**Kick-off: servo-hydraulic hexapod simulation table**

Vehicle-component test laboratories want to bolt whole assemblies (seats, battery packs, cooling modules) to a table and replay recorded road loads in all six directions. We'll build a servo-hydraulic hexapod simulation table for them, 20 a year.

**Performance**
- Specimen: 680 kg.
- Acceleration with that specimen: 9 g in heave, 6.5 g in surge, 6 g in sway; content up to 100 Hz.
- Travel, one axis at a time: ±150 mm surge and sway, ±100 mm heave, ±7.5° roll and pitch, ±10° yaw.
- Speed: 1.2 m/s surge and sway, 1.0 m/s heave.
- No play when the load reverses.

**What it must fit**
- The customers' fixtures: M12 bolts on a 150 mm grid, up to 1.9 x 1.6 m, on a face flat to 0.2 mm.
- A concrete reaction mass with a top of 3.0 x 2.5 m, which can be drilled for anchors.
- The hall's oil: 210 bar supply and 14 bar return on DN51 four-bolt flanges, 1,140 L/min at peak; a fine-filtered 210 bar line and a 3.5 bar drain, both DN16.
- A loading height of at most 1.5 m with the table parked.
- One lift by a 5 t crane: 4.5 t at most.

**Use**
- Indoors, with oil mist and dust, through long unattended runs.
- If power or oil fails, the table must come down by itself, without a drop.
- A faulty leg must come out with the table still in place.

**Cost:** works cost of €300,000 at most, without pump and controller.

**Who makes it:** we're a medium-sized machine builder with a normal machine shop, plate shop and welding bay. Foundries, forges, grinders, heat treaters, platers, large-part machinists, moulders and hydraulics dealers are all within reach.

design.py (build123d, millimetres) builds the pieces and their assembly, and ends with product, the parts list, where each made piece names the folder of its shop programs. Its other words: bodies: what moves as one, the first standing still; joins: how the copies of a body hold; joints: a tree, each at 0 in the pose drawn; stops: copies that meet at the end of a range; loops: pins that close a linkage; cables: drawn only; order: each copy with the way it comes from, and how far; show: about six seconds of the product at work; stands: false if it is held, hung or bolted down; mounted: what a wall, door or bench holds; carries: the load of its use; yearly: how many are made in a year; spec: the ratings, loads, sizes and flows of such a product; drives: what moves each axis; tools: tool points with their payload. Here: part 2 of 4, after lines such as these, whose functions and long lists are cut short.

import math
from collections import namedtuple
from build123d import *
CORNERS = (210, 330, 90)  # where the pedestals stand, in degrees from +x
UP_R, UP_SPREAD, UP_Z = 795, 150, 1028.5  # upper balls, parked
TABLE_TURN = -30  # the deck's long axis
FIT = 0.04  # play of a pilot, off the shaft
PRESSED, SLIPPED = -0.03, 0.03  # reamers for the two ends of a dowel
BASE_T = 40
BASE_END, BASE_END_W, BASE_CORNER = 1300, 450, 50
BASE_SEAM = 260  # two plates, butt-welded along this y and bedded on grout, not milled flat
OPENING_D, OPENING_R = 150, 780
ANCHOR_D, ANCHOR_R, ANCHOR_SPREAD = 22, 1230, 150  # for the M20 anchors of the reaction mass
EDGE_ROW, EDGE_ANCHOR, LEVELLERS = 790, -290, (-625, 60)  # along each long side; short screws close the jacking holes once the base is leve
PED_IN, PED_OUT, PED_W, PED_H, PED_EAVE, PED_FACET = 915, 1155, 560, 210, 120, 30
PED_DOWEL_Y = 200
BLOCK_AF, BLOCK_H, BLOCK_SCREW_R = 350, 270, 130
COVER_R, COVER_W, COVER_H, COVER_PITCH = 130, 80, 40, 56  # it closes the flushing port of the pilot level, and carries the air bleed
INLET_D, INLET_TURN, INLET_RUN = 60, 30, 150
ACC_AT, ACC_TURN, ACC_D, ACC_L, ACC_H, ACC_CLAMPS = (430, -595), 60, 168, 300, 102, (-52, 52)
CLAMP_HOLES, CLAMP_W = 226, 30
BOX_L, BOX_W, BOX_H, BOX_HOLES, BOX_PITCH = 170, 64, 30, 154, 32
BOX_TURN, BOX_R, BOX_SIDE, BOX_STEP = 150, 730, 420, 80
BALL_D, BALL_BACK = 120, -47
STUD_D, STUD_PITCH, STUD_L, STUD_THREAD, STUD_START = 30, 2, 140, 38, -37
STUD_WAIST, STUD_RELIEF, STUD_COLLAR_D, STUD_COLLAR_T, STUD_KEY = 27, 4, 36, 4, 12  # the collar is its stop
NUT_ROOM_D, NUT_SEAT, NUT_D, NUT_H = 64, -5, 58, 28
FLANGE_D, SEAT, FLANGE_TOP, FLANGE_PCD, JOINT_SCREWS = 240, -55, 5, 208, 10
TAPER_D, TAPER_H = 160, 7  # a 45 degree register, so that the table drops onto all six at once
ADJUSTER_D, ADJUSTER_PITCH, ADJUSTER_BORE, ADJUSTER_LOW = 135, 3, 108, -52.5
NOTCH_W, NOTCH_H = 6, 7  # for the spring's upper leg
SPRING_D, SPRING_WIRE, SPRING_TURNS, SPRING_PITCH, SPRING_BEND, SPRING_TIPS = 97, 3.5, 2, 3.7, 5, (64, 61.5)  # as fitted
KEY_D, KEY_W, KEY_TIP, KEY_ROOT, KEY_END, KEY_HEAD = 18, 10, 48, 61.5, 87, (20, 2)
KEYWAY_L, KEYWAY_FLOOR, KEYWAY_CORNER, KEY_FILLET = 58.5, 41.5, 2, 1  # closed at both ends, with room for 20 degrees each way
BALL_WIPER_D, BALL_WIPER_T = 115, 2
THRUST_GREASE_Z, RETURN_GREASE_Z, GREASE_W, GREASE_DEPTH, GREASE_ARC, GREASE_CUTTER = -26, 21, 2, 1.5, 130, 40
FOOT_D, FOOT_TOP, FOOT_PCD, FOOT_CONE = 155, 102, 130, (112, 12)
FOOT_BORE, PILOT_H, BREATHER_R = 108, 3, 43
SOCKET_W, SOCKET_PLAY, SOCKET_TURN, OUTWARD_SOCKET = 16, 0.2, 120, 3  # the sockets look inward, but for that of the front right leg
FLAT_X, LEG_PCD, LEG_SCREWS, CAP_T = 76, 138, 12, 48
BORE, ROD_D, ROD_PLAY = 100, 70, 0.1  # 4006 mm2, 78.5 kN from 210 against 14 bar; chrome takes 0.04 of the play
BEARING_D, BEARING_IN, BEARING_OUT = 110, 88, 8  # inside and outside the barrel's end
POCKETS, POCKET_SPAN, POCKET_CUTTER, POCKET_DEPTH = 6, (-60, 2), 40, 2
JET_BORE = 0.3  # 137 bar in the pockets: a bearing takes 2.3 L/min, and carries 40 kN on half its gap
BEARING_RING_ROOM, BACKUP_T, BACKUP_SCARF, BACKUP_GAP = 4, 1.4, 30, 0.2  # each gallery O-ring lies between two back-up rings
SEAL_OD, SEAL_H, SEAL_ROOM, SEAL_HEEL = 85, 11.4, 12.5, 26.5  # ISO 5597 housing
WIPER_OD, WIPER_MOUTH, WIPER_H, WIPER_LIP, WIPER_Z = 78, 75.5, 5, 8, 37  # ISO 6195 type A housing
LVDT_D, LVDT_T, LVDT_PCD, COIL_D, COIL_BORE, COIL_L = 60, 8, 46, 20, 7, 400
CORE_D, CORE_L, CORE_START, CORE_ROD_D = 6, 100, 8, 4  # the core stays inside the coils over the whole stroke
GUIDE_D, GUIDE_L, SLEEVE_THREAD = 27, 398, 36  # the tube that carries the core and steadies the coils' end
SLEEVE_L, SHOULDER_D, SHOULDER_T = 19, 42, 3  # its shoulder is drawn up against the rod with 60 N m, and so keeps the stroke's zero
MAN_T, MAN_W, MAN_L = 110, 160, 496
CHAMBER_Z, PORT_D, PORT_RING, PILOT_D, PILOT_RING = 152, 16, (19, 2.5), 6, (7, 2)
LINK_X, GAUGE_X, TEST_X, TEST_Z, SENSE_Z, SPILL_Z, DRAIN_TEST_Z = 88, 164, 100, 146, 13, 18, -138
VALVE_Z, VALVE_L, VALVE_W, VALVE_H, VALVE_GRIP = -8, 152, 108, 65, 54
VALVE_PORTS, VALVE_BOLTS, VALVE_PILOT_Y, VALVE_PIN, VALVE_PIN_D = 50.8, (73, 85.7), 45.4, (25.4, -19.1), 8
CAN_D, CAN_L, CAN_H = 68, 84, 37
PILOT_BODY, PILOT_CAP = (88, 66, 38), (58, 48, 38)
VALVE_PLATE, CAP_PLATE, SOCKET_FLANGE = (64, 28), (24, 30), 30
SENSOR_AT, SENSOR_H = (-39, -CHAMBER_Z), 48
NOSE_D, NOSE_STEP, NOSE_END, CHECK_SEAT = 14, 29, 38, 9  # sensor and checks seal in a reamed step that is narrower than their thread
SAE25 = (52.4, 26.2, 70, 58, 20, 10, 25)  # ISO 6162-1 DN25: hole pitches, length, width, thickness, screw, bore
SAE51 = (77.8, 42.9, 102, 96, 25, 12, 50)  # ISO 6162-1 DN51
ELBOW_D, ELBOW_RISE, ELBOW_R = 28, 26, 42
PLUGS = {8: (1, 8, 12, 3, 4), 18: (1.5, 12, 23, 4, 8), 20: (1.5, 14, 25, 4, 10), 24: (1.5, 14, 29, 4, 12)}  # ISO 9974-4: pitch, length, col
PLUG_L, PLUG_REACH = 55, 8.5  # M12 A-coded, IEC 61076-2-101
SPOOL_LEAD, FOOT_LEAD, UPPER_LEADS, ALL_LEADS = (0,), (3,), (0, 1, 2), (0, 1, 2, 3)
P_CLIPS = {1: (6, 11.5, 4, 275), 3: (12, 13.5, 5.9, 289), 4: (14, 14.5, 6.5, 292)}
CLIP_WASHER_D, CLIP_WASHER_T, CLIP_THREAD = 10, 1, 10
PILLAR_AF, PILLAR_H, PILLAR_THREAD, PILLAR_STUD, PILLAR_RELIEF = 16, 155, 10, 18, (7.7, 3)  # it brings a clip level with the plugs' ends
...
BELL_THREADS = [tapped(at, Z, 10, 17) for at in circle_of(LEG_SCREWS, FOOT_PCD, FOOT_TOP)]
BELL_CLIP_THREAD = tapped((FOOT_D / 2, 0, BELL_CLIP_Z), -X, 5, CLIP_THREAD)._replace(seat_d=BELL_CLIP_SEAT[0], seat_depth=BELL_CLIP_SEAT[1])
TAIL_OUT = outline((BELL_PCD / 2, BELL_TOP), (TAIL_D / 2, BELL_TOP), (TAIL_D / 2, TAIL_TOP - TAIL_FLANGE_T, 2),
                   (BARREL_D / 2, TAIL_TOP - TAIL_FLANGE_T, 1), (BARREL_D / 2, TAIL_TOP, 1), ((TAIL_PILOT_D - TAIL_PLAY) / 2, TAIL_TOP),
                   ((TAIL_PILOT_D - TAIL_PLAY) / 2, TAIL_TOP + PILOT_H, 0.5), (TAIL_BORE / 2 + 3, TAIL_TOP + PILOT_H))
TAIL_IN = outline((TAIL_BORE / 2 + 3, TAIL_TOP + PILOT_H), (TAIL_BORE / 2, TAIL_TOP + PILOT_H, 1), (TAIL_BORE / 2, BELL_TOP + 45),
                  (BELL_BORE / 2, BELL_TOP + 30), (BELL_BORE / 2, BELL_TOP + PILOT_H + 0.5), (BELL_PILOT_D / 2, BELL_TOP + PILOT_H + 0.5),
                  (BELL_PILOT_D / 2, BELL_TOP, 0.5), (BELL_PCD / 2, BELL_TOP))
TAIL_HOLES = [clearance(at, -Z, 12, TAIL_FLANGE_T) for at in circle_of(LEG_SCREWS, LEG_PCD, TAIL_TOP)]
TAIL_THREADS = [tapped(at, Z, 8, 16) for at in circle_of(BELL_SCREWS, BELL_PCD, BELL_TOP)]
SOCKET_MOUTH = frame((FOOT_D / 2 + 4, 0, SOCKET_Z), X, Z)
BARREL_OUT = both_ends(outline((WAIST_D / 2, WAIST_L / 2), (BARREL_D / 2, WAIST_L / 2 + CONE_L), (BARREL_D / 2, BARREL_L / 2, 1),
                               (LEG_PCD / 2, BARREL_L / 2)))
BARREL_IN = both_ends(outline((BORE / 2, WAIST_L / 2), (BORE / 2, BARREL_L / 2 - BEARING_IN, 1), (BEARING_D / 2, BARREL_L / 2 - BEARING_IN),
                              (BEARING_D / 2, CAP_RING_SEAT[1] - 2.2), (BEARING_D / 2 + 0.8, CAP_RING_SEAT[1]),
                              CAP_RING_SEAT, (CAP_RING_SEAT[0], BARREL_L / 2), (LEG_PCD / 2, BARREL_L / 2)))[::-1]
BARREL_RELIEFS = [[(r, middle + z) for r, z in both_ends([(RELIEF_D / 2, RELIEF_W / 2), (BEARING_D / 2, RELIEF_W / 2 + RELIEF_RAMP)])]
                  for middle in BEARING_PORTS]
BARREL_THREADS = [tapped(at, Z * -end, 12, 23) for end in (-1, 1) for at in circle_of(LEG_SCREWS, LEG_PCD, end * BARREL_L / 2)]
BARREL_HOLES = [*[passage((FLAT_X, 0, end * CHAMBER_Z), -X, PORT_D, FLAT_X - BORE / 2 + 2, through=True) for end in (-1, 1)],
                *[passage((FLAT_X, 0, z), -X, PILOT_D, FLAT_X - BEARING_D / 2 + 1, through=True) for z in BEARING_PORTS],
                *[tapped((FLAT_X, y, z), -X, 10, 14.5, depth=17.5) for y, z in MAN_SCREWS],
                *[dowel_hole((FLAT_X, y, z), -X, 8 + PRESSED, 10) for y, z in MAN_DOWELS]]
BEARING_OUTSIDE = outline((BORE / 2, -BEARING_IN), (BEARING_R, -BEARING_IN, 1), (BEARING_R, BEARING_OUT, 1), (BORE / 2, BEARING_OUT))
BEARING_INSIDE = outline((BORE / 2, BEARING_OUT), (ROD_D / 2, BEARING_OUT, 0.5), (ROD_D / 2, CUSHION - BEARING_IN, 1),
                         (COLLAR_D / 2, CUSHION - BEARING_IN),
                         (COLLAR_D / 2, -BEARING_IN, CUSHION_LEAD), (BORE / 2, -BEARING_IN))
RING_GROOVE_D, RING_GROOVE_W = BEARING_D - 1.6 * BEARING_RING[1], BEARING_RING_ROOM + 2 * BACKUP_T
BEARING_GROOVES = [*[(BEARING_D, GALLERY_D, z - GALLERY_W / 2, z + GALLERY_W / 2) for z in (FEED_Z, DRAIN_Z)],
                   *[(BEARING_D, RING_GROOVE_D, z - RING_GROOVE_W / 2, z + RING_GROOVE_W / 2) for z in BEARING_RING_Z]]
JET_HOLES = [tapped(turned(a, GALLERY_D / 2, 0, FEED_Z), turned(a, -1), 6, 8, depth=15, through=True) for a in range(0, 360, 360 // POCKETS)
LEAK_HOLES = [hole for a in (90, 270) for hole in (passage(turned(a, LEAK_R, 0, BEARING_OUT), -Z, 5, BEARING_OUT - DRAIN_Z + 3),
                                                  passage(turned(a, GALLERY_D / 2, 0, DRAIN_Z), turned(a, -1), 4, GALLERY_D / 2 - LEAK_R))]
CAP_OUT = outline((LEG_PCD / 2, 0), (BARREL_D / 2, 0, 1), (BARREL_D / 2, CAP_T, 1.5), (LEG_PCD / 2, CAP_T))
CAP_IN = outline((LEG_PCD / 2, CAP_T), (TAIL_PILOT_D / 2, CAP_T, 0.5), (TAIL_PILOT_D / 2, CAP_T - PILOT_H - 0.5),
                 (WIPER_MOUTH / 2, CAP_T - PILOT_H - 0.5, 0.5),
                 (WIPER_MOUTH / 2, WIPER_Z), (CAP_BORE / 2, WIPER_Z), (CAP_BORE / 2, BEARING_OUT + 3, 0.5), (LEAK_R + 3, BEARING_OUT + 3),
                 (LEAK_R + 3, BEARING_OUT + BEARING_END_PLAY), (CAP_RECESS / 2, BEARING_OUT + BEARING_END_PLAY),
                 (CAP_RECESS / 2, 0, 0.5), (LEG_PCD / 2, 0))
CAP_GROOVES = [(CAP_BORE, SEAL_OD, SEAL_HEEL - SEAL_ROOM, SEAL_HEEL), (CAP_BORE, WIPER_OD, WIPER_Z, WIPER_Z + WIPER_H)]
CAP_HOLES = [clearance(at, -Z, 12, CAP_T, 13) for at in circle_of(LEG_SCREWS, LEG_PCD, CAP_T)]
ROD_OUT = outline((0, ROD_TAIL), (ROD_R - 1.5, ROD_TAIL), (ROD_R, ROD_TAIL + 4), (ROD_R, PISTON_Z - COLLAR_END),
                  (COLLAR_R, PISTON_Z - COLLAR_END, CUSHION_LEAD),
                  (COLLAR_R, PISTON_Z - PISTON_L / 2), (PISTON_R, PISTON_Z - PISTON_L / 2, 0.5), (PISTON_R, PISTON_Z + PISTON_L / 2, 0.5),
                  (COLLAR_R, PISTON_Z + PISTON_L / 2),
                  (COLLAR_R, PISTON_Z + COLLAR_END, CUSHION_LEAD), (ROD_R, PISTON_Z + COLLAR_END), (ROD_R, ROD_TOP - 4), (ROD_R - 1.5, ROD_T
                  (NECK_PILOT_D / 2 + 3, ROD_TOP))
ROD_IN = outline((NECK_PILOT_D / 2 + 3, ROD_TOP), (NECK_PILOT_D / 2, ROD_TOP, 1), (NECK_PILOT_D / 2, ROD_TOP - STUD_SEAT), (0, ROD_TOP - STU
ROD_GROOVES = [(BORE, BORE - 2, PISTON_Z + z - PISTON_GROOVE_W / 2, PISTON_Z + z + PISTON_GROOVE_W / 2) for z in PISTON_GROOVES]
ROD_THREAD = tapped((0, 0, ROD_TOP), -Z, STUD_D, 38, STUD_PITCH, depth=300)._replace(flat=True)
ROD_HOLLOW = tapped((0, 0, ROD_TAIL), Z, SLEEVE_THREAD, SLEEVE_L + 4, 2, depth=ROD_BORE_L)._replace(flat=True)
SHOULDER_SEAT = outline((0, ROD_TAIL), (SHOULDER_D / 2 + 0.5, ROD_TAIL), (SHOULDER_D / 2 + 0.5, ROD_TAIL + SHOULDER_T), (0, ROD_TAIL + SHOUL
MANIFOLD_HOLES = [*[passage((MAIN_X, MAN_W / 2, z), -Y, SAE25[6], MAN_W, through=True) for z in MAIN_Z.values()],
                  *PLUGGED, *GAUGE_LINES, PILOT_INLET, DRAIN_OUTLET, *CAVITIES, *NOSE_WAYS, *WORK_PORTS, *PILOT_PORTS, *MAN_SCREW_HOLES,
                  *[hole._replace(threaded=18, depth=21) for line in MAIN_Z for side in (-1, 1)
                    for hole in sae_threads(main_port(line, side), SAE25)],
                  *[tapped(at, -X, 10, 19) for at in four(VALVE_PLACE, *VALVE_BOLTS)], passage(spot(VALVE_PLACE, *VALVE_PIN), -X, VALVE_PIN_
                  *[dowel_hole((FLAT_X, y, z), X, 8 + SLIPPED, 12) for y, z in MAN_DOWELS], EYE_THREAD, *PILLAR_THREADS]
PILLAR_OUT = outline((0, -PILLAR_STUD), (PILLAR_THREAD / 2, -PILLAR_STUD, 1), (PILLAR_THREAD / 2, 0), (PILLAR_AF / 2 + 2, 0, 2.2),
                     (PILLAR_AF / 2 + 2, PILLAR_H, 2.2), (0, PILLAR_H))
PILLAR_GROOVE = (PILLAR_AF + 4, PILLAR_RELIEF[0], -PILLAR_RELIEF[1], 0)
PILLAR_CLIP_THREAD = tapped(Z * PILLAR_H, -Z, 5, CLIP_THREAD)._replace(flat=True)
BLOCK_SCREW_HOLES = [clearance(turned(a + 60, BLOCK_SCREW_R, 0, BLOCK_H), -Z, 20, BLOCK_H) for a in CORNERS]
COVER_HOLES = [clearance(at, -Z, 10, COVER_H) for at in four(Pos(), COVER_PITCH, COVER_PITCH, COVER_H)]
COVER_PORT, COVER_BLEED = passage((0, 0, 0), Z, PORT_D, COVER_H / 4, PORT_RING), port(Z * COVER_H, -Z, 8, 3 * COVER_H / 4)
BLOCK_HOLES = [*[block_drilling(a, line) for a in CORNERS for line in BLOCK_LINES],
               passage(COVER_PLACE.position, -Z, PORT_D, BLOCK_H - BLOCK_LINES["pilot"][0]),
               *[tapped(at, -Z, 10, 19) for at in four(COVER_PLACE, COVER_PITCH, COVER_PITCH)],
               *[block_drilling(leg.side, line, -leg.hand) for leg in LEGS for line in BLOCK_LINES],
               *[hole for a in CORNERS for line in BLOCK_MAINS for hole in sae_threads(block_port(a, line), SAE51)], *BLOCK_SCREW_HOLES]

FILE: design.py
ACC_PLACE = Pos(*ACC_AT, BASE_T) * Rot(Z=ACC_TURN)
BOX_PLACES = [Pos(turned(BOX_TURN, BOX_R, BOX_SIDE + k * BOX_STEP, BASE_T)) * Rot(Z=BOX_TURN) for k in (0, -1, 1)]
LEVELLER_THREADS = [tapped(turned(a + 60, EDGE_ROW, s, BASE_T), -Z, 20, BASE_T, through=True) for a in CORNERS for s in LEVELLERS]
CLAMP_THREADS = [tapped(spot(ACC_PLACE, x, side * CLAMP_HOLES / 2), -Z, 10, 19) for x in ACC_CLAMPS for side in (-1, 1)]
BOX_THREADS = [tapped(spot(place, side * BOX_HOLES / 2), -Z, 5, 12) for place in BOX_PLACES for side in (-1, 1)]

Clip = namedtuple("Clip", "place leads sense", defaults=(1,))  # the leads run along its y, or with sense -1 against it


def clip_screw(clip):
    return clip.place * Pos(X=P_CLIPS[len(clip.leads)][1])


def base_clips(i):
    """A leg's clips on the base, in the order in which its leads pass them."""
    leg, outward = LEGS[i], i == OUTWARD_SOCKET
    loops = [(LOOP_CLIP, ALL_LEADS)] if outward else [(LOOP_CLIP, UPPER_LEADS), (FOOT_CLIP, FOOT_LEAD)]
    row = BOX_PLACES[leg.side % 360 // 120].position.rotate(Axis.Z, -BOX_TURN).Y + leg.hand * BOX_PITCH / 2
    places = [*[(leg.side + 90, -leg.hand * side, -out, leads) for (out, side), leads in loops], *LANE_CLIPS[i],
              (BOX_TURN - 90, -row, BOX_CLIP_R[leg.hand > 0], ALL_LEADS)]
    return [Clip(Rot(Z=a) * Pos(out, side, BASE_T), leads) for a, out, side, leads in places]


BASE_CLIPS = [clip for i in range(len(LEGS)) for clip in base_clips(i)]
BASE_CLIP_THREADS = [tapped(clip_screw(clip).position, -Z, 5, CLIP_THREAD) for clip in BASE_CLIPS]
BASE_HOLES = [*[passage(turned(a, ANCHOR_R, side * ANCHOR_SPREAD, BASE_T), -Z, ANCHOR_D, BASE_T, through=True) for a in CORNERS for side in (-1, 1)],
              *[passage(turned(a + 60, EDGE_ROW, EDGE_ANCHOR, BASE_T), -Z, ANCHOR_D, BASE_T, through=True) for a in CORNERS],
              *[tapped(turned(a, ANCHOR_R, 0, BASE_T), -Z, 24, BASE_T, through=True) for a in CORNERS],  # for DIN 580 lifting eyes in transport
              *[tapped((hole.at.X, hole.at.Y, BASE_T), -Z, 20, BASE_T, through=True) for hole in BLOCK_SCREW_HOLES],
              *LEVELLER_THREADS, *CLAMP_THREADS, *BOX_THREADS, *BASE_CLIP_THREADS]

# Pedestals and joint blocks: x outward. Each carries two joints on faces that are square to the legs at mid-stroke.
PEDESTAL_PLACES = [Pos(0, 0, BASE_T) * Rot(Z=a) for a in CORNERS]
KNUCKLE_PLACES = [Pos(turned(a + 60, UP_R, 0, BOSS_Z)) * Rot(Z=a + 60) for a in CORNERS]
PEDESTAL_SEATS = [PEDESTAL_PLACES[0].inverse() * leg.low_seat * Pos(Z=SEAT) for leg in LEGS[:2]]
KNUCKLE_SEATS = [KNUCKLE_PLACES[0].inverse() * leg.high_seat * Pos(Z=SEAT) for leg in (LEGS[0], LEGS[3])]
PEDESTAL_HOLES = [dowel_hole(((PED_IN + PED_OUT) / 2, side * PED_DOWEL_Y, 0), Z, 12 + SLIPPED, 16) for side in (-1, 1)]
BASE_DOWELS = [dowel_hole(spot(place, *hole.at), -Z, 12 + PRESSED, 16) for place in PEDESTAL_PLACES for hole in PEDESTAL_HOLES]
PEDESTAL_FACET = frame((PED_OUT, 0, PED_EAVE), (PED_H - PED_EAVE, 0, PED_FACET), Y)
KNUCKLE_FRONT = frame((KNUCKLE_D / 2, 0, KNUCKLE_FACET[0] - BOSS_Z), (-Z).rotate(Axis.Y, -KNUCKLE_FACET[1]), Y)
REGISTER_H = TAPER_H + 1
KNUCKLE_HOLES = [clearance((x, y, 0), -Z, 20, KNUCKLE_GRIP + 1) for x, y in KNUCKLE_SCREWS] + [dowel_hole((*KNUCKLE_DOWEL, 0), -Z, 12 + SLIPPED, 16)]
KNUCKLE_OUT = outline((0, KNUCKLE_Z - BOSS_Z), (KNUCKLE_D / 2, KNUCKLE_Z - BOSS_Z), (KNUCKLE_D / 2, 0, 2), ((BOSS_PILOT_D - FIT) / 2, 0),
                      ((BOSS_PILOT_D - FIT) / 2, BOSS_PILOT, 1), (0, BOSS_PILOT))
BOSS_OUT = outline((BOSS_PILOT_D, 0), (BOSS_D / 2, 0, 2), (BOSS_D / 2, DECK_Z - BOSS_Z), (BOSS_D / 2 - BOSS_WALL, DECK_Z - BOSS_Z))
BOSS_IN = outline((BOSS_D / 2 - BOSS_WALL, DECK_Z - BOSS_Z), (BOSS_D / 2 - BOSS_WALL, BOSS_FLOOR, 10), (BOSS_PILOT_D / 2, BOSS_FLOOR),
                  (BOSS_PILOT_D / 2, 0, 1), (BOSS_PILOT_D, 0))
BOSS_THREADS = [tapped((x, y, 0), Z, BOSS_INSERT_D, BOSS_FLOOR, 2, through=True) for x, y in KNUCKLE_SCREWS]
BOSS_HOLES = [*BOSS_THREADS, dowel_hole((*KNUCKLE_DOWEL, 0), Z, 12 + PRESSED, 16)]
BOSS_RIM_HOLES = [dowel_hole(at, -Z, 8 + SLIPPED, 10) for at in circle_of(2, BOSS_D - BOSS_WALL, DECK_Z - BOSS_Z)]  # they place it for welding


def seat_threads(seat):
    return [tapped(spot(seat, *at), -way(seat), 12, 21) for at in circle_of(JOINT_SCREWS, FLANGE_PCD, 0)]


def seat_inserts(seat):
    return [tapped(hole.at, hole.along, SEAT_INSERT_D, SEAT_INSERT_L + 3, 1.5, SEAT_INSERT_L + 5.5)._replace(flat=True) for hole in seat_threads(seat)]


# The table is a closed, welded shell. Upright plates run from node to node on one side of the long axis and are mirrored to the other.
TABLE = Rot(Z=TABLE_TURN)
NODES = {"keel": (turned(0, KEEL_R), KEEL_D), "side keel": (turned(-120, KEEL_R), KEEL_D), "far keel": (turned(120, KEEL_R), KEEL_D),
         "side boss": (turned(-60, UP_R), BOSS_D), "end boss": (turned(180, UP_R), BOSS_D),
         "side tee": (turned(-60, KEEL_R / 2), WEB_T), "end tee": (turned(180, KEEL_R / 2), WEB_T),
         "end post": (Vector(RIM_X, 0), POST_D), "near corner": (Vector(RIM_X, -RIM_Y), POST_D),
         "side post": (Vector(SIDE_POST_X, -RIM_Y), POST_D), "far corner": (Vector(-RIM_X, -RIM_Y), POST_D)}  # place, diameter
Web = namedtuple("Web", "start end thickness low high holes")  # low, high: its lower edge at the two nodes' rims
Skin = namedtuple("Skin", "corners webs rounds slope thickness")  # webs: the thickness of what each edge meets; slope: three points of its underside


def node(name, z=0):
    return NODES[name][0] + Z * z


def rim(name, toward, z=0):
    return node(name, z) + (node(toward) - node(name)).normalized() * NODES[name][1] / 2


def span(web):
    return (rim(web.end, web.start) - rim(web.start, web.end)).length


def wall(start, end, vents):
    web = Web(start, end, BOSS_PLATE_T if "boss" in start + end else WALL_T, WALL_Z, WALL_Z, [])
    return web._replace(holes=[(x % span(web), -20, VENT_D) for x in vents])


def rib(start, end, thickness=RIB_T, proud=RIB_PROUD):
    """A rib's lower edge follows the skins beside it, and stands proud of them."""
    top = rim(end, start) if "boss" in end else node(end)
    low, high = (SKIN_LOW - proud + (SKIN_HIGH - SKIN_LOW) * (p - node(start)).length / (top - node(start)).length
                 for p in (rim(start, end), rim(end, start)))
    web = Web(start, end, thickness, low, max(high, BOSS_Z + 3) if "boss" in end else high, [])
    places = [x for x in range(100, int(span(web) * 0.6), 170)]
    return web._replace(holes=[(x, (low + (high - low) * x / span(web) + proud - DECK_Z) / 2, WINDOW_D) for x in places])


def sloping(low, first, second, webs, rounds):
    corners = [node(low, SKIN_LOW), first + Z * SKIN_HIGH, second + Z * SKIN_HIGH]
    return Skin(corners, webs, (low, *rounds), corners, SKIN_T)


def cheek(keel, boss, post, lift=0):
    """One flat plate, with no kink: it runs on uphill until it meets the wall."""
    return Skin([node(keel), node(boss), node(post)], (BOSS_PLATE_T, BOSS_PLATE_T, RIB_T), (keel, boss, post),
                [node(keel, SKIN_LOW), rim(boss, keel, SKIN_HIGH + lift), node(post, SKIN_HIGH)], CHEEK_T)


WEBS = {"End wall": wall("near corner", "end post", ()), "Badge wall": wall("near corner", "end post", ()),
        "Corner wall": wall("side boss", "near corner", (-20,)), "Boss wall": wall("side post", "side boss", (20,)),
        "Side wall": wall("far corner", "side post", (20, -20)), "Back wall": wall("end boss", "far corner", (-20,)),
        "End rib": rib("keel", "end post"), "Near rib": rib("keel", "near corner"), "Side rib": rib("side keel", "side post"),
        "Far rib": rib("side keel", "far corner"),
        "Boss rib": rib("keel", "side boss", BOSS_PLATE_T), "Middle rib": rib("side tee", "side boss", BOSS_PLATE_T, RIB_PROUD / 2),
        "Keel web": Web("side keel", "keel", WEB_T, FLOOR_Z - 2, FLOOR_Z - 2, [(x, -150, 1.5 * WINDOW_D) for x in (140, 418)])}
SKINS = {"End skin": sloping("keel", node("end post"), node("near corner"), (RIB_T, WALL_T, RIB_T), ("end post", "near corner")),
         "Side skin": sloping("side keel", node("side post"), node("far corner"), (RIB_T, WALL_T, RIB_T), ("side post", "far corner")),
         "Near cheek": cheek("keel", "side boss", "near corner", NEAR_CHEEK_LIFT), "Side cheek": cheek("side keel", "side boss", "side post"),
         "Far cheek": cheek("side keel", "end boss", "far corner"),
         "Boss skin": Skin([node("keel"), node("side tee"), node("side boss")], (WEB_T, BOSS_PLATE_T, BOSS_PLATE_T), ("keel", "side boss"),
                           [node("keel", SKIN_LOW), node("side tee", SKIN_LOW), rim("side boss", "side tee", SKIN_HIGH)], BOSS_SKIN_T),
         "Keel floor": Skin([node(name) for name in ("keel", "side keel", "far keel")], (WEB_T,) * 3, ("keel", "side keel", "far keel"),
                            [node(name, FLOOR_Z) for name in ("keel", "side keel", "far keel")], FLOOR_T)}
BADGES = {"Boss wall": 165, "Badge wall": 520}  # the nameplate's middle, along its wall
DECK_THREADS = [tapped((GRID * (i - GRID_ROWS[0] // 2), GRID * (k - GRID_ROWS[1] // 2), DECK_T), -Z, INSERT_D, INSERT_L + 3, 1.5)
                for k in range(GRID_ROWS[1]) for i in range(GRID_ROWS[0])]
DECK_PLACE = TABLE * Pos(Z=DECK_Z)
DECK_DOWELS = [dowel_hole(spot(DECK_PLACE.inverse() * place, *hole.at), Z, 8 + PRESSED, 10) for place in KNUCKLE_PLACES for hole in BOSS_RIM_HOLES]
DECK_HOLES = DECK_THREADS + [tapped((end * LIFT_X, side * DECK_W / 2, DECK_T / 2), Y * -side, 16, 32) for end in (-1, 1) for side in (-1, 1)]


def web_plane(web):
    along = (node(web.end) - node(web.start)).normalized()
    return Plane(rim(web.start, web.end, DECK_Z), x_dir=along, z_dir=along.cross(Z))


def skin_plane(skin):
    a, b, c = skin.slope
    normal = (b - a).cross(c - a).normalized()
    normal *= math.copysign(1, normal.Z)
    return Plane(a + normal * skin.thickness / 2, x_dir=Z - normal * normal.Z if normal.Z < 0.999 else X, z_dir=normal)


def wall_vents(name):
    web = WEBS[name]
    return [passage((x, y, web.thickness / 2), -Z, d, web.thickness, through=True) for x, y, d in web.holes]


def badge_place(name):
    return Pos(BADGES[name], (WALL_Z - DECK_Z) / 2 - 4, WEBS[name].thickness / 2)


def badge_threads(name):
    return [tapped(at, -Z, 4, WEBS[name].thickness, through=True)
            for at in four(badge_place(name), PLATE_L - 2 * PLATE_INSET, PLATE_H - 2 * PLATE_INSET)] if name in BADGES else []


# ================================================================ made pieces
ON_FACE = (Align.CENTER, Align.CENTER, Align.MIN)
UNDER_FACE = (Align.CENTER, Align.CENTER, Align.MAX)


def on_side(holes, seam, side):
    return [hole for hole in holes if (hole.at.Y - seam) * side > 0]


def base_half(side):
    with BuildPart() as plate:
        with BuildSketch():
            Polygon(*[turned(a, BASE_END, hand * BASE_END_W / 2) for a in CORNERS for hand in (-1, 1)], align=None)
            fillet(vertices(), BASE_CORNER)
            with Locations(*[turned(a, OPENING_R) for a in CORNERS]):
                Circle(OPENING_D / 2, mode=Mode.SUBTRACT)
        extrude(amount=BASE_T)
        split(bisect_by=Plane(Y * BASE_SEAM, z_dir=Y * side))
        add(drillings(on_side(BASE_HOLES + BASE_DOWELS, BASE_SEAM, side)), mode=Mode.SUBTRACT)
    return plate.part


def make_base_front():
    return base_half(-1)


def make_base_rear():
    return base_half(1)


def register():
    """The taper that centres a joint's housing."""
    return Solid.make_cone(TAPER_D / 2 - REGISTER_H, TAPER_D / 2 + 1, REGISTER_H + 1, Plane.XY.offset(-REGISTER_H))


def make_pedestal():
    with BuildPart() as pedestal:
        with Locations(((PED_IN + PED_OUT) / 2, 0)):
            Box(PED_OUT - PED_IN, PED_W, PED_H, align=ON_FACE)
        for face in (*PEDESTAL_SEATS, PEDESTAL_FACET):
            split(bisect_by=Plane(face), keep=Keep.BOTTOM)
        for seat in PEDESTAL_SEATS:
            add([seat * register(), *drillings(seat_threads(seat))], mode=Mode.SUBTRACT)
        add(drillings(PEDESTAL_HOLES), mode=Mode.SUBTRACT)
    return pedestal.part


def make_distribution_block():
    with BuildPart() as block:
        with BuildSketch():
            RegularPolygon(BLOCK_AF / 2, 6, major_radius=False)
        extrude(amount=BLOCK_H)
        add(drillings(BLOCK_HOLES), mode=Mode.SUBTRACT)
    return block.part


def make_block_cover():
    with BuildPart() as cover:
        Box(COVER_W, COVER_W, COVER_H, align=ON_FACE)
        add(drillings([*COVER_HOLES, COVER_PORT, COVER_BLEED]), mode=Mode.SUBTRACT)
    return cover.part


def make_joint_housing():
    with BuildPart() as housing:
        revolve(half_section(HOUSING_OUT + HOUSING_IN), Axis.Z)
        revolve(groove_section(THREAD_RELIEF), Axis.Z, mode=Mode.SUBTRACT)
        add(drillings([*FLANGE_HOLES, *HOUSING_THREADS, *SPRING_HOLES, THRUST_NIPPLE]), mode=Mode.SUBTRACT)
    return housing.part


def make_retaining_ring():
    with BuildPart() as ring:
        revolve(half_section(RETAINER_OUT + RETAINER_IN), Axis.Z)
        add(drillings([*RETAINER_HOLES, RETURN_NIPPLE]), mode=Mode.SUBTRACT)
    return ring.part

def make_key_ring():
    with BuildPart() as ring:
        revolve(half_section(KEY_RING_OUT + KEY_RING_IN), Axis.Z)
        add(drillings([*KEY_RING_HOLES, RING_PIN_HOLE, KEY_SEAT]), mode=Mode.SUBTRACT)
    return ring.part


def make_adjuster():
    with BuildPart() as adjuster:
        revolve(half_section(ADJUSTER_OUT + ADJUSTER_IN), Axis.Z)
        with Locations((ADJUSTER_MID, NOTCH_Y, ADJUSTER_LOW)):
            Box(ADJUSTER_D - ADJUSTER_BORE, NOTCH_W, NOTCH_H, align=ON_FACE, mode=Mode.SUBTRACT)
    return adjuster.part


def make_adjuster_spring():
    """A left-handed coil with both legs bent outward: the lower bears on a pin in the housing's floor, the upper in the adjuster's notch"""
    with BuildPart() as spring:
        with BuildLine() as wire:
            coil = Helix(SPRING_PITCH, SPRING_TURNS * SPRING_PITCH, SPRING_D / 2, (0, 0, SPRING_Z), lefthand=True)
            for end, tip in enumerate(SPRING_TIPS):
                onward = (coil % end) * (2 * end - 1)
                bend = TangentArc(coil @ end, coil @ end + (onward + X) * SPRING_BEND, tangent=onward)
                leg = Line(bend @ 1, bend @ 1 + X * (tip - SPRING_D / 2 - SPRING_BEND))
        with BuildSketch(Plane(leg @ 1, z_dir=X)):
            Circle(SPRING_WIRE / 2)
        sweep(path=wire.wire())
    return spring.part


def make_spring_guide():
    with BuildPart() as guide:
        revolve(half_section(ARBOR_OUT + ARBOR_IN), Axis.Z)
    return guide.part


def grease_grooves(grease):
    with BuildPart() as grooves:
        with BuildSketch(Plane.XY.offset(grease.z)):
            for middle in (90, 270):
                with BuildLine(mode=Mode.PRIVATE):
                    path = CenterArc((0, 0), grease.path_r, middle - GREASE_ARC / 2, GREASE_ARC)
                SlotArc(path, GREASE_CUTTER)
        extrude(amount=GREASE_W / 2, both=True)
    return grooves.part


def make_thrust_cup():
    with BuildPart() as cup:
        revolve(half_section(THRUST_CUP_OUT + THRUST_CUP_IN), Axis.Z)
        revolve(groove_section(THRUST_GREASE.gallery), Axis.Z, mode=Mode.SUBTRACT)
        add(grease_grooves(THRUST_GREASE), mode=Mode.SUBTRACT)
        add(drillings([*THRUST_GREASE.holes, CUP_PIN_HOLE]), mode=Mode.SUBTRACT)
    return cup.part


def make_return_cup():
    with BuildPart() as cup:
        revolve(half_section(RETURN_CUP_OUT + RETURN_CUP_IN), Axis.Z)
        revolve([groove_section(groove) for groove in (RETURN_GREASE.gallery, WIPER_GROOVE)], Axis.Z, mode=Mode.SUBTRACT)
        add(grease_grooves(RETURN_GREASE), mode=Mode.SUBTRACT)
        add(drillings(RETURN_GREASE.holes), mode=Mode.SUBTRACT)
    return cup.part


def make_swivel_ball():
    with BuildPart() as ball:
        revolve(half_section(BALL_OUT + BALL_IN), Axis.Z)
        add(drillings(SPANNER_HOLES), mode=Mode.SUBTRACT)
    return ball.part


def make_keyed_ball():
    """The ball of a lower joint. The keyway's edges are broken and polished, which isn't drawn"""
    with BuildPart() as keyway:
        with BuildSketch(Plane.XY.offset(KEYWAY_FLOOR)):
            RectangleRounded(KEYWAY_L, KEY_W, KEYWAY_CORNER)
        extrude(amount=BALL_D / 2)
        fillet(keyway.edges().group_by(Axis.Z)[0], KEY_FILLET)
    with BuildPart() as ball:
        add(make_swivel_ball())
        add(KEYWAY_PLACE * keyway.part, mode=Mode.SUBTRACT)
    return ball.part


def make_ball_key():
    """It turns in a lower key ring and its tongue slides in the ball: the leg swivels, but can't spin.
    At 6 g, inertia and friction make 300 N m: 5.6 kN, 32 MPa on the hardened flank and 135 in the tongue's root"""
    with BuildPart() as key:
        revolve(half_section(KEY_OUT), Axis.Z)
        revolve(groove_section(KEY_RELIEF), Axis.Z, mode=Mode.SUBTRACT)
        with BuildSketch(Plane.YZ):
            with Locations(*[(side * (KEY_W - FIT + KEY_D) / 2, KEY_ROOT - KEY_D / 2) for side in (-1, 1)]):
                RectangleRounded(KEY_D, KEY_D, KEY_FILLET)
        extrude(amount=KEY_D, both=True, mode=Mode.SUBTRACT)
    return key.part


def make_stud():
    with BuildPart() as stud:
        revolve(half_section(STUD_OUT), Axis.Z)
        revolve(groove_section(STUD_GROOVE), Axis.Z, mode=Mode.SUBTRACT)
        add(drillings([STUD_PILOT]), mode=Mode.SUBTRACT)
        extrude(hexagon(STUD_KEY, STUD_START), amount=STUD_KEY, mode=Mode.SUBTRACT)
    return stud.part


def make_foot_plate():
    with BuildPart() as foot:
        revolve(half_section(FOOT_OUT + FOOT_IN), Axis.Z)
        add(drillings([FOOT_THREAD, *FOOT_HOLES, BREATHER_HOLE, *LVDT_THREADS]), mode=Mode.SUBTRACT)
    return foot.part


def make_tail_housing():
    with BuildPart() as tail:
        revolve(half_section(TAIL_OUT + TAIL_IN), Axis.Z)
        add(drillings(TAIL_HOLES + TAIL_THREADS), mode=Mode.SUBTRACT)
    return tail.part


def make_tail_bell():
    with BuildPart() as bell:
        revolve(half_section(BELL_OUT + BELL_IN), Axis.Z)
        with BuildSketch(Plane.YZ):  # the stroke sensor's socket slides into this notch as the foot goes on
            with Locations((0, FOOT_TOP)):
                SlotCenterToCenter(SOCKET_W, SOCKET_W, rotation=90)
        extrude(amount=FOOT_D, mode=Mode.SUBTRACT)
        add(drillings([*BELL_HOLES, *BELL_THREADS, BELL_CLIP_THREAD]), mode=Mode.SUBTRACT)
    return bell.part


def make_barrel():
    with BuildPart() as barrel:
        revolve(half_section(BARREL_OUT + BARREL_IN), Axis.Z)
        revolve([half_section(relief) for relief in BARREL_RELIEFS], Axis.Z, mode=Mode.SUBTRACT)
        split(bisect_by=Plane.YZ.offset(FLAT_X), keep=Keep.BOTTOM)
        add(drillings(BARREL_THREADS + BARREL_HOLES), mode=Mode.SUBTRACT)
    return barrel.part


POCKET_R = (ROD_D - POCKET_CUTTER) / 2 + POCKET_DEPTH


def make_hydrostatic_bearing():
    """Six pockets, each fed through a jet from the ring gallery; the recess at its inner end is the cushion"""
    with BuildPart() as bearing:
        revolve(half_section(BEARING_OUTSIDE + BEARING_INSIDE), Axis.Z)
        revolve([groove_section(groove) for groove in BEARING_GROOVES], Axis.Z, mode=Mode.SUBTRACT)
        with BuildSketch(Plane.XY.offset(POCKET_SPAN[0])):
            with PolarLocations(POCKET_R, POCKETS):
                Circle(POCKET_CUTTER / 2)
        extrude(amount=POCKET_SPAN[1] - POCKET_SPAN[0], mode=Mode.SUBTRACT)
        add(drillings(JET_HOLES + LEAK_HOLES), mode=Mode.SUBTRACT)
    return bearing.part


def make_end_cap():
    with BuildPart() as cap:
        revolve(half_section(CAP_OUT + CAP_IN), Axis.Z)
        revolve([groove_section(groove) for groove in CAP_GROOVES], Axis.Z, mode=Mode.SUBTRACT)
        add(drillings(CAP_HOLES), mode=Mode.SUBTRACT)
    return cap.part


def make_piston_rod():
    """Double-ended and hollow, with a grooved, sealless piston and a cushion collar on each side of it."""
    with BuildPart() as rod:
        revolve(half_section(ROD_OUT + ROD_IN), Axis.Z)
        revolve([groove_section(groove) for groove in ROD_GROOVES], Axis.Z, mode=Mode.SUBTRACT)
        add(drillings([ROD_THREAD, ROD_HOLLOW]), mode=Mode.SUBTRACT)
        revolve(half_section(SHOULDER_SEAT), Axis.Z, mode=Mode.SUBTRACT)
    return rod.part


def make_leg_manifold():
    with BuildPart() as manifold:
        with Locations((FLAT_X + MAN_T / 2, 0)):
            Box(MAN_T, MAN_W, MAN_L)
        add(drillings(MANIFOLD_HOLES), mode=Mode.SUBTRACT)
    return manifold.part


def make_clip_pillar():
    """Hexagon bar with a stud; it screws into the manifold and carries a P-clip"""
    with BuildPart() as pillar:
        extrude(hexagon(PILLAR_AF, -PILLAR_STUD), amount=PILLAR_STUD + PILLAR_H)
        revolve(half_section(PILLAR_OUT), Axis.Z, mode=Mode.INTERSECT)
        revolve(groove_section(PILLAR_GROOVE), Axis.Z, mode=Mode.SUBTRACT)
        add(drillings([PILLAR_CLIP_THREAD]), mode=Mode.SUBTRACT)
    return pillar.part


def deck_half(side):
    with BuildPart() as deck:
        Box(DECK_L, DECK_W, DECK_T, align=ON_FACE)
        split(bisect_by=Plane(Y * DECK_SEAM, z_dir=Y * side))
        add(drillings(on_side(DECK_HOLES + DECK_DOWELS, DECK_SEAM, side)), mode=Mode.SUBTRACT)
    return deck.part


def make_deck_front():
    return deck_half(-1)


def make_deck_rear():
    return deck_half(1)


def post(outside, bore, low):
    with BuildPart() as tube:
        with BuildSketch():
            Circle(outside / 2)
            Circle(bore / 2, mode=Mode.SUBTRACT)
        extrude(amount=DECK_Z - low)
    return tube.part


def make_rim_post():
    return post(POST_D, POST_BORE, POST_Z)


def make_keel_post():
    return post(KEEL_D, KEEL_BORE, KEEL_Z)


def make_boss():
    with BuildPart() as boss:
        revolve(half_section(BOSS_OUT + BOSS_IN), Axis.Z)
        add(drillings(BOSS_HOLES + BOSS_RIM_HOLES), mode=Mode.SUBTRACT)
    return boss.part


def make_joint_block():
    with BuildPart() as block:
        revolve(half_section(KNUCKLE_OUT), Axis.Z)
        for face in (*KNUCKLE_SEATS, KNUCKLE_FRONT):
            split(bisect_by=Plane(face), keep=Keep.BOTTOM)
        for seat in KNUCKLE_SEATS:
            add([seat * register(), *drillings(seat_inserts(seat))], mode=Mode.SUBTRACT)
        with BuildSketch(Plane.XY.offset(-KNUCKLE_GRIP)):  # the heads lie above the joints
            with Locations(*KNUCKLE_SCREWS):
                Circle(KNUCKLE_WELL / 2)
        extrude(amount=KNUCKLE_Z - BOSS_Z, mode=Mode.SUBTRACT)
        add(drillings(KNUCKLE_HOLES), mode=Mode.SUBTRACT)
    return block.part


def web_plate(name):
    """An upright plate: x from its first node, y up from the deck's underside."""
    web = WEBS[name]
    with BuildPart() as plate:
        with BuildSketch():
            Polygon((0, 0), (0, web.low - DECK_Z), (span(web), web.high - DECK_Z), (span(web), 0), align=None)
            for x, y, d in web.holes:
                with Locations((x, y)):
                    Circle(d / 2, mode=Mode.SUBTRACT)
        extrude(amount=web.thickness / 2, both=True)
        if name in BADGES:
            add(drillings(badge_threads(name)), mode=Mode.SUBTRACT)
    return plate.part


def skin_plate(name):
    """A plate that closes a bay from below. Its square-cut edges stand back from the upright plates and posts by what its slope needs."""
    skin = SKINS[name]
    plane = skin_plane(skin)
    plan = [Vector(p.X, p.Y) for p in skin.corners]
    fences = []
    for k, web in enumerate(skin.webs):
        inward = Z.cross(plan[(k + 1) % 3] - plan[k]).normalized()
        inward *= math.copysign(1, inward.dot(plan[k - 1] - plan[k]))
        fences.append(Plane(plan[k] + inward * (web / 2 + abs(plane.z_dir.dot(inward)) * skin.thickness / 2), z_dir=inward))
    corners = [plane.to_local_coords(fences[k].intersect(fences[k - 1]).intersect(plane)) for k in range(3)]
    if (corners[1] - corners[0]).cross(corners[2] - corners[0]).Z < 0:
        corners.reverse()
    lean = math.sqrt(max(0, 1 - plane.z_dir.Z ** 2)) * skin.thickness / 2
    with BuildPart() as plate:
        with BuildSketch() as blank:
            Polygon(*[(p.X, p.Y) for p in corners], align=None)
            for round_ in skin.rounds:
                centre, radius = plane.to_local_coords(Axis(node(round_), Z).intersect(plane)), NODES[round_][1] / 2 + NOTCH_GAP + lean / 4
                with Locations((centre.X, centre.Y)):
                    if lean > 0.01:
                        Ellipse((radius + lean) / plane.z_dir.Z, radius, mode=Mode.SUBTRACT)
                    else:
                        Circle(radius, mode=Mode.SUBTRACT)
            if name in SKIN_VENTS:
                with Locations(SKIN_VENTS[name]):
                    Circle(VENT_D / 2, mode=Mode.SUBTRACT)
        extrude(blank.faces().sort_by(SortBy.AREA)[-1], amount=skin.thickness / 2, both=True)
    return plate.part


def make_end_wall():
    return web_plate("End wall")


def make_badge_wall():
    return web_plate("Badge wall")


def make_corner_wall():
    return web_plate("Corner wall")


def make_boss_wall():
    return web_plate("Boss wall")


def make_side_wall():
    return web_plate("Side wall")


def make_back_wall():
    return web_plate("Back wall")


def make_end_rib():
    return web_plate("End rib")


def make_near_rib():
    return web_plate("Near rib")


def make_side_rib():
    return web_plate("Side rib")


def make_far_rib():
    return web_plate("Far rib")


def make_boss_rib():
    return web_plate("Boss rib")


def make_middle_rib():
    return web_plate("Middle rib")


def make_keel_web():
    return web_plate("Keel web")


def make_end_skin():
    return skin_plate("End skin")


def make_side_skin():
    return skin_plate("Side skin")


def make_near_cheek():
    return skin_plate("Near cheek")


def make_side_cheek():
    return skin_plate("Side cheek")


def make_far_cheek():
    return skin_plate("Far cheek")


def make_boss_skin():
    return skin_plate("Boss skin")


def make_keel_floor():
    return skin_plate("Keel floor")


def make_nameplate():
    with BuildPart() as plate:
        with BuildSketch():
            RectangleRounded(PLATE_L, PLATE_H, 2)
            with GridLocations(PLATE_L - 2 * PLATE_INSET, PLATE_H - 2 * PLATE_INSET, 2, 2):
                Circle(SCREWS[4][2] / 2, mode=Mode.SUBTRACT)
        extrude(amount=PLATE_T)
    return plate.part


# ================================================================ bought pieces
def hexagon(flats, z=0):
    with BuildSketch(Plane.XY.offset(z)) as sketch:
        RegularPolygon(flats / 2, 6, major_radius=False)
    return sketch.sketch


def make_screw(size, length):
    head, key = SCREWS[size][3:]
    with BuildPart() as screw:
        revolve(half_section(outline((0, -length), (size / 2, -length, 0.6), (size / 2, 0), (head / 2, 0), (head / 2, size, size / 10), (0, size))),
                Axis.Z)
        extrude(hexagon(key, size), amount=-0.55 * size, mode=Mode.SUBTRACT)
    return screw.part


def make_dowel(d, length):
    with BuildPart() as dowel:
        Cylinder(d / 2, length, align=ON_FACE)
        chamfer(dowel.edges().filter_by(GeomType.CIRCLE), d / 10)
    return dowel.part


def make_o_ring(bore, cord):
    with BuildPart() as ring:
        Torus((bore + cord) / 2, cord / 2)
    return ring.part


def make_backup_ring():
    """Scarf-cut, so that it opens over the bearing; it shuts the gap behind a gallery O-ring"""
    with BuildPart() as ring:
        revolve(groove_section((BEARING_D, RING_GROOVE_D, -BACKUP_T / 2, BACKUP_T / 2)), Axis.Z)
        with BuildSketch(Plane.YZ):
            Rectangle(4 * BACKUP_T, BACKUP_GAP, rotation=BACKUP_SCARF)
        extrude(amount=BEARING_D, mode=Mode.SUBTRACT)
    return ring.part


def make_port_plug(size):
    _, length, collar, thickness, key = PLUGS[size]
    with BuildPart() as plug:
        Cylinder(size / 2, length, align=UNDER_FACE)
        Cylinder(collar / 2, thickness, align=ON_FACE)
        extrude(hexagon(key, thickness), amount=-0.8 * key, mode=Mode.SUBTRACT)
    return plug.part


def make_keyed_insert(outside, length):
    """It is screwed in by its four keys, which are then driven down through the aluminium's thread."""
    with BuildPart() as insert:
        Cylinder(outside / 2, length, align=UNDER_FACE)
        Hole(6)
        with PolarLocations(outside / 2, 4):
            Box(INSERT_KEY, INSERT_KEY, INSERT_SUNK, align=UNDER_FACE, mode=Mode.SUBTRACT)
    return insert.part


def make_boss_insert():
    with BuildPart() as insert:
        Cylinder(BOSS_INSERT_D / 2, BOSS_INSERT_L, align=UNDER_FACE)
        Hole(10)
    return insert.part


def make_boss_washer():
    with BuildPart() as washer:
        Cylinder(WASHER_D / 2, WASHER_T, align=ON_FACE)
        Hole(WASHER_BORE / 2)
    return washer.part

def make_ball_wiper():
    """A flat ring; its lip is drawn into the ball."""
    low, high = WIPER_GROOVE[2:]
    with BuildPart() as wiper:
        revolve(half_section([(on_ball(low)[0] + 0.3, low), (BALL_WIPER_D / 2, low), (BALL_WIPER_D / 2, high), (on_ball(high)[0] - 0.5, high),
                              (on_ball(high)[0] - 0.5, high - 0.3)]), Axis.Z)
    return wiper.part


def make_jet():
    with BuildPart() as jet:
        Cylinder(3, 6, align=UNDER_FACE)
        Hole(JET_BORE / 2)
        extrude(hexagon(3), amount=-2.5, mode=Mode.SUBTRACT)
    return jet.part


def make_grease_nipple():
    with BuildPart() as nipple:
        revolve(half_section([(1, -5.5), (3, -5.5), (3, 3), (2.45, 4.4), (2.45, 5.8), (3.25, 6.8), (3.25, 7.9), (1.6, 10.5), (0, 10.5), (0, 9),
                              (1, 9)]), Axis.Z)
        extrude(hexagon(7), amount=3)
    return nipple.part


def make_tensioner():
    """Its hard washer lies on z = 0; eight jackbolts push the body off it and so stretch the stud."""
    with BuildPart() as nut:
        Cylinder(NUT_D / 2, NUT_H, align=ON_FACE)
        revolve(groove_section((NUT_D, NUT_D - 4, 4, 5.5)), Axis.Z, mode=Mode.SUBTRACT)
        with BuildSketch(Plane.XY.offset(NUT_H)):
            with PolarLocations((NUT_D + STUD_D) / 4, 8):
                RegularPolygon(4, 6, major_radius=False)
        extrude(amount=8)
        Hole(STUD_D / 2)
    return nut.part


def make_rod_seal():
    """Its heel lies on z = 0; the lips are drawn into rod and groove."""
    inner, outer = ROD_D / 2, SEAL_OD / 2
    middle = (inner + outer) / 2
    with BuildPart() as seal:
        revolve(half_section([(inner + 0.4, 0), (outer - 0.4, 0), (outer - 0.3, 4), (outer + 0.6, SEAL_H - 1.8), (outer - 0.6, SEAL_H),
                              (middle + 1, SEAL_H), (middle, 5.5),
                              (middle - 1, SEAL_H), (inner + 0.6, SEAL_H), (inner - 0.7, SEAL_H - 1.8), (inner + 0.3, 4)]), Axis.Z)
    return seal.part


def make_rod_wiper():
    inner, outer = ROD_D / 2, WIPER_OD / 2
    with BuildPart() as wiper:
        revolve(half_section([(inner + 1, 0), (outer + 0.2, 0), (outer + 0.2, WIPER_H), (WIPER_MOUTH / 2 - 0.2, WIPER_H), (inner + 0.6, WIPER_LIP),
                              (inner - 0.5, WIPER_LIP), (inner - 0.5, WIPER_LIP - 1), (inner + 1, WIPER_H - 1)]), Axis.Z)
    return wiper.part


LVDT_SOCKET = Pos(Z=-LVDT_Z) * SOCKET_MOUTH


def make_lvdt():
    """One sealed unit: the coils stand on a flange, whose arm carries their leads to the socket. That fills the notch in the tail bell."""
    width = SOCKET_W - SOCKET_PLAY
    with BuildPart() as sensor:
        Cylinder(LVDT_D / 2, LVDT_T, align=ON_FACE)
        Cylinder(COIL_D / 2, COIL_L, align=ON_FACE)
        with Locations((0, 0, LVDT_T)):
            Cylinder(COIL_BORE / 2, COIL_L, align=ON_FACE, mode=Mode.SUBTRACT)
        chamfer(sensor.edges().group_by(Axis.Z)[-1], 2)
        with Locations(*circle_of(3, LVDT_PCD, LVDT_T)):
            CounterBoreHole(2.75, 5, 5)
        Box(FOOT_BORE / 2 + 2, SOCKET_W - 4, LVDT_T, align=(Align.MIN, Align.CENTER, Align.MIN))
        with BuildSketch(Plane(LVDT_SOCKET).offset(-3)):
            Circle(width / 2)
            Rectangle(width / 2, width, align=(Align.MAX, Align.CENTER))
        extrude(amount=(FOOT_BORE - FOOT_D) / 2)
        with BuildSketch(Plane(LVDT_SOCKET)):
            RegularPolygon(9.5, 6, major_radius=False)
        extrude(amount=-3)
        with Locations(LVDT_SOCKET):
            Cylinder(6, PLUG_REACH + 2, align=UNDER_FACE, mode=Mode.SUBTRACT)
    return sensor.part


def make_lvdt_core():
    """The core hangs on a thin rod from the closed end of its guide tube, which screws into the piston rod up to its shoulder."""
    with BuildPart() as core:
        Cylinder(SHOULDER_D / 2, SHOULDER_T, align=ON_FACE)
        Cylinder(SLEEVE_THREAD / 2, SLEEVE_L, align=ON_FACE)
        Cylinder(GUIDE_D / 2, GUIDE_L, align=ON_FACE)
        Cylinder(COIL_D / 2 + 0.3, GUIDE_L - 5, align=ON_FACE, mode=Mode.SUBTRACT)
        extrude(hexagon(24), amount=8, mode=Mode.SUBTRACT)
        with Locations((0, 0, CORE_START)):
            Cylinder(CORE_ROD_D / 2, GUIDE_L - CORE_START, align=ON_FACE)
            Cylinder(CORE_D / 2, CORE_L, align=ON_FACE)
    return core.part


VALVE_SOCKETS = [Pos(VALVE_L / 2 + CAN_L - 24, 0, CAN_H + CAN_D / 2 + 12), frame((-PILOT_CAP[0] / 2 - 16, 0, VALVE_H + PILOT_BODY[2] + 18), -X)]  # spool LVDT, torque motor


def make_servo_valve():
    """Three stages: the main body with its spool LVDT in a can, and on it the two-stage pilot under its motor cap."""
    with BuildPart() as valve:
        Box(VALVE_L, VALVE_W, VALVE_H, align=ON_FACE)
        chamfer(valve.edges().filter_by(Axis.X).group_by(Axis.Z)[-1], 4)
        with Locations(frame((VALVE_L / 2, 0, CAN_H), X)):
            Cylinder(CAN_D / 2 - 3, 24, align=ON_FACE)
            with Locations((0, 0, 24)):
                Cylinder(CAN_D / 2, CAN_L - 24, align=ON_FACE)
        chamfer(valve.edges().group_by(Axis.X)[-1], 2)
        with BuildSketch(Plane((-VALVE_L / 2, 0, VALVE_H / 2 + 2), x_dir=Y, z_dir=-X)):
            RectangleRounded(64, 56, 12)
        extrude(amount=16)
        with BuildSketch(Plane((-VALVE_L / 2 - 16, 0, VALVE_H / 2 + 2), x_dir=Y, z_dir=-X)):
            with GridLocations(42, 34, 2, 2):
                Circle(6)
                RegularPolygon(3, 6, mode=Mode.SUBTRACT)
        extrude(amount=7)
        with BuildSketch(Plane.XY.offset(VALVE_H)) as pilot:
            Rectangle(*PILOT_BODY[:2])
            chamfer(pilot.vertices(), 14)
        extrude(amount=PILOT_BODY[2])
        with BuildSketch(Plane.XZ):  # the pilot spool's end caps
            with Locations((0, VALVE_H + PILOT_BODY[2] / 2 + 1)):
                RectangleRounded(46, 30, 5)
        extrude(amount=PILOT_BODY[1] / 2 + 10, both=True)
        with Locations(*[frame((0, side * (PILOT_BODY[1] / 2 + 10), VALVE_H + PILOT_BODY[2] / 2 + 1), Y * side) for side in (-1, 1)]):
            Cylinder(10, 3, align=ON_FACE)
        with BuildSketch(*[Plane((0, side * (PILOT_BODY[1] / 2 + 13), VALVE_H + PILOT_BODY[2] / 2 + 1), z_dir=Y * side) for side in (-1, 1)]):
            RegularPolygon(4, 6)
        extrude(amount=-4, mode=Mode.SUBTRACT)
        with BuildSketch(Plane.XY.offset(VALVE_H + PILOT_BODY[2])):
            RectangleRounded(*PILOT_CAP[:2], 10)
        extrude(amount=PILOT_CAP[2])
        chamfer(valve.edges().group_by(Axis.Z)[-1], 5)
        with BuildSketch(Plane.XY.offset(VALVE_H + PILOT_BODY[2])):
            with GridLocations(70, 38, 2, 2):
                Circle(4.5)
                RegularPolygon(2.5, 6, mode=Mode.SUBTRACT)
        extrude(amount=6)
        with BuildSketch(Plane.XY.offset(VALVE_H + PILOT_BODY[2] + PILOT_CAP[2])):  # the screws of the motor's cap
            with GridLocations(34, 28, 2, 2):
                Circle(3)
        extrude(amount=-3, mode=Mode.SUBTRACT)
        with BuildSketch(Plane.XY.offset(VALVE_H + PILOT_BODY[2] + PILOT_CAP[2])):  # the pilot's rating plate
            RectangleRounded(*CAP_PLATE, 2)
        extrude(amount=0.8)
        with Locations(*[frame((VALVE_L / 2 + 32, side * CAN_D / 2, CAN_H), Y * side) for side in (-1, 1)]):  # the set screws of the can
            Cylinder(3, 3, align=UNDER_FACE, mode=Mode.SUBTRACT)
        rating = Plane((0, -VALVE_W / 2, VALVE_H / 2), x_dir=X, z_dir=-Y)  # the rating plate, on two rivets
        with BuildSketch(rating):
            RectangleRounded(*VALVE_PLATE, 4)
        extrude(amount=0.8)
        with BuildSketch(rating):
            with GridLocations(VALVE_PLATE[0] - 8, 0, 2, 1):
                Circle(2)
        extrude(amount=2)
        with Locations(VALVE_PIN):
            Cylinder(VALVE_PIN_D / 2 - 1, 6, align=UNDER_FACE)
        with Locations(*VALVE_SOCKETS):
            Cylinder(11, 18, align=UNDER_FACE)
            with Locations((0, 0, -10)):
                Box(SOCKET_FLANGE, SOCKET_FLANGE, 8, align=UNDER_FACE)
            Cylinder(6, PLUG_REACH + 2, align=UNDER_FACE, mode=Mode.SUBTRACT)
        add(drillings([clearance(at, -Z, 10, VALVE_H, VALVE_H - VALVE_GRIP) for at in four(Pos(), *VALVE_BOLTS, VALVE_H)]), mode=Mode.SUBTRACT)
        add(drillings([passage(at, Z, PORT_D, 20) for at in circle_of(4, VALVE_PORTS, 0, 0)]), mode=Mode.SUBTRACT)
        add(drillings([passage(Y * side * VALVE_PILOT_Y, Z, 4, 20) for side in (-1, 1)]), mode=Mode.SUBTRACT)
    return valve.part


CARTRIDGE_STEM = outline((0, -NOSE_END), ((NOSE_D - FIT) / 2, -NOSE_END, 0.5), ((NOSE_D - FIT) / 2, 1 - NOSE_STEP), (6.5, 1 - NOSE_STEP), (6.5, -12),
                         (9, -12), (9, 0), (0, 0))


def make_pressure_sensor():
    """A cartridge: its sealed nose feels the upper chamber, its neck the lower."""
    with BuildPart() as sensor:
        with BuildSketch():
            RectangleRounded(24, 24, 2)
        extrude(amount=SENSOR_H - 12)
        revolve(half_section(CARTRIDGE_STEM), Axis.Z)
        with Locations((0, 0, SENSOR_H)):
            Cylinder(9, 12, align=UNDER_FACE)
            Cylinder(6, PLUG_REACH + 2, align=UNDER_FACE, mode=Mode.SUBTRACT)
    return sensor.part


def make_relief_check():
    """Drawn shut. It opens from its neck, in a chamber's line, to its nose, in the supply."""
    _, _, collar, thickness, key = PLUGS[18]
    with BuildPart() as check:
        revolve(half_section(CARTRIDGE_STEM), Axis.Z)
        Cylinder(collar / 2, thickness, align=ON_FACE)
        extrude(hexagon(key, thickness), amount=-0.8 * key, mode=Mode.SUBTRACT)
        with Locations((0, 0, -NOSE_STEP)):
            Cylinder(CHECK_SEAT / 2, NOSE_END, align=UNDER_FACE, mode=Mode.SUBTRACT)
        with Locations(frame((0, 0, GAUGE_X - VALVE_X), Y)):
            Cylinder(4, NOSE_D, mode=Mode.SUBTRACT)
    return check.part


def make_breather():
    """A flush plug of porous bronze."""
    with BuildPart() as breather:
        Cylinder(5, 6, align=UNDER_FACE)
        extrude(hexagon(5), amount=-4, mode=Mode.SUBTRACT)
    return breather.part


def make_cable_plug():
    """Its ring bears on the socket's mouth at z = 0."""
    top = PLUG_L - PLUG_REACH
    with BuildPart() as plug:
        revolve(half_section([(0, 0), (4.35, 0), (4.35, -PLUG_REACH), (6, -PLUG_REACH), (6, 0), (10, 0), (10, 10), (8, 10), (8, 13), (9.5, 13),
                              (9.5, top - 14), (6, top), (0, top)]), Axis.Z)
        revolve([groove_section((20, 16, z, z + 2)) for z in (19, 26)], Axis.Z, mode=Mode.SUBTRACT)
        with Locations((0, 0, top - 2)):  # the saddle that grips the cable
            Box(20, 7, 7, align=UNDER_FACE)
        with Locations((0, 4.35)):  # the key
            Box(0.8, 1, PLUG_REACH, align=UNDER_FACE)
    return plug.part


BOX_SOCKETS = [Pos((k - 1.5) * BOX_PITCH, row * BOX_PITCH / 2, BOX_H) for row in (-1, 1) for k in range(4)]


def make_connector_box():
    with BuildPart() as box:
        Box(BOX_L, BOX_W, BOX_H, align=ON_FACE)
        fillet(box.edges().filter_by(Axis.Z), 6)
        with Locations(frame((BOX_L / 2, 0, BOX_H / 2), X)):  # the trunk socket, for the cable to the cabinet
            Cylinder(13.5, 24, align=ON_FACE)
            Cylinder(11, 24, align=ON_FACE, mode=Mode.SUBTRACT)
        with Locations(*BOX_SOCKETS):
            Cylinder(6, PLUG_REACH + 2, align=UNDER_FACE, mode=Mode.SUBTRACT)
        with GridLocations(BOX_HOLES, 0, 2, 1):
            Hole(SCREWS[5][2] / 2)
    return box.part


def sae_outline(sae):
    long, wide, length, width, _, screw, _ = sae
    with BuildSketch() as flange:
        RectangleRounded(length, wide + length - long, (length - long) / 2)
        Circle(width / 2)
        with GridLocations(long, wide, 2, 2):
            Circle(SCREWS[screw][2] / 2, mode=Mode.SUBTRACT)
    return flange.sketch


def make_blank_flange(sae):
    with BuildPart() as flange:
        extrude(sae_outline(sae), amount=sae[4])
        Cylinder(9, sae[4] + 3, align=ON_FACE)  # its test plug
        extrude(hexagon(6, sae[4] + 3), amount=-5, mode=Mode.SUBTRACT)
    return flange.part


def elbow_mouth(rise, radius, angle, run):
    """Where a tube ends that rises along z, bends toward +y and runs on."""
    return Pos(0, radius, rise) * Rot(X=-angle) * Pos(0, -radius, run)


def flanged_elbow(sae, d, bore, rise, radius, angle, run, ferrule, spin=0):
    turn = Rot(Z=spin)
    with BuildPart() as elbow:
        extrude(sae_outline(sae), amount=sae[4])
        Cylinder(d / 2, rise, align=ON_FACE)
        Hole(bore / 2)
        with BuildSketch(Plane.XY.offset(rise)):
            Circle(d / 2)
            Circle(bore / 2, mode=Mode.SUBTRACT)
        revolve(axis=Axis(spot(turn, 0, radius, rise), way(turn, -1, 0, 0)), revolution_arc=angle)
        for outside, start, length in ((d, 0, run), (ferrule[0], run, ferrule[1])):
            with BuildSketch(Plane(turn * elbow_mouth(rise, radius, angle, start))):
                Circle(outside / 2)
                Circle(bore / 2, mode=Mode.SUBTRACT)
            extrude(amount=length)
    return elbow.part


MAIN_FERRULE, SMALL_FERRULE = (46, 50), (22, 30)  # diameter, length
HOSE_END_MOUTH = elbow_mouth(ELBOW_RISE, ELBOW_R, 90, 4 + MAIN_FERRULE[1])
MAIN_FITTING_L, SMALL_FITTING_L, SMALL_ELBOW_H = 48 + MAIN_FERRULE[1], 32 + SMALL_FERRULE[1], 24


def make_hose_elbow():
    return flanged_elbow(SAE25, ELBOW_D, 21, ELBOW_RISE, ELBOW_R, 90, 4, MAIN_FERRULE)


def make_supply_pipe():
    return flanged_elbow(SAE51, INLET_D, 48, 60, 90, INLET_TURN, INLET_RUN, (74, 70), -90)
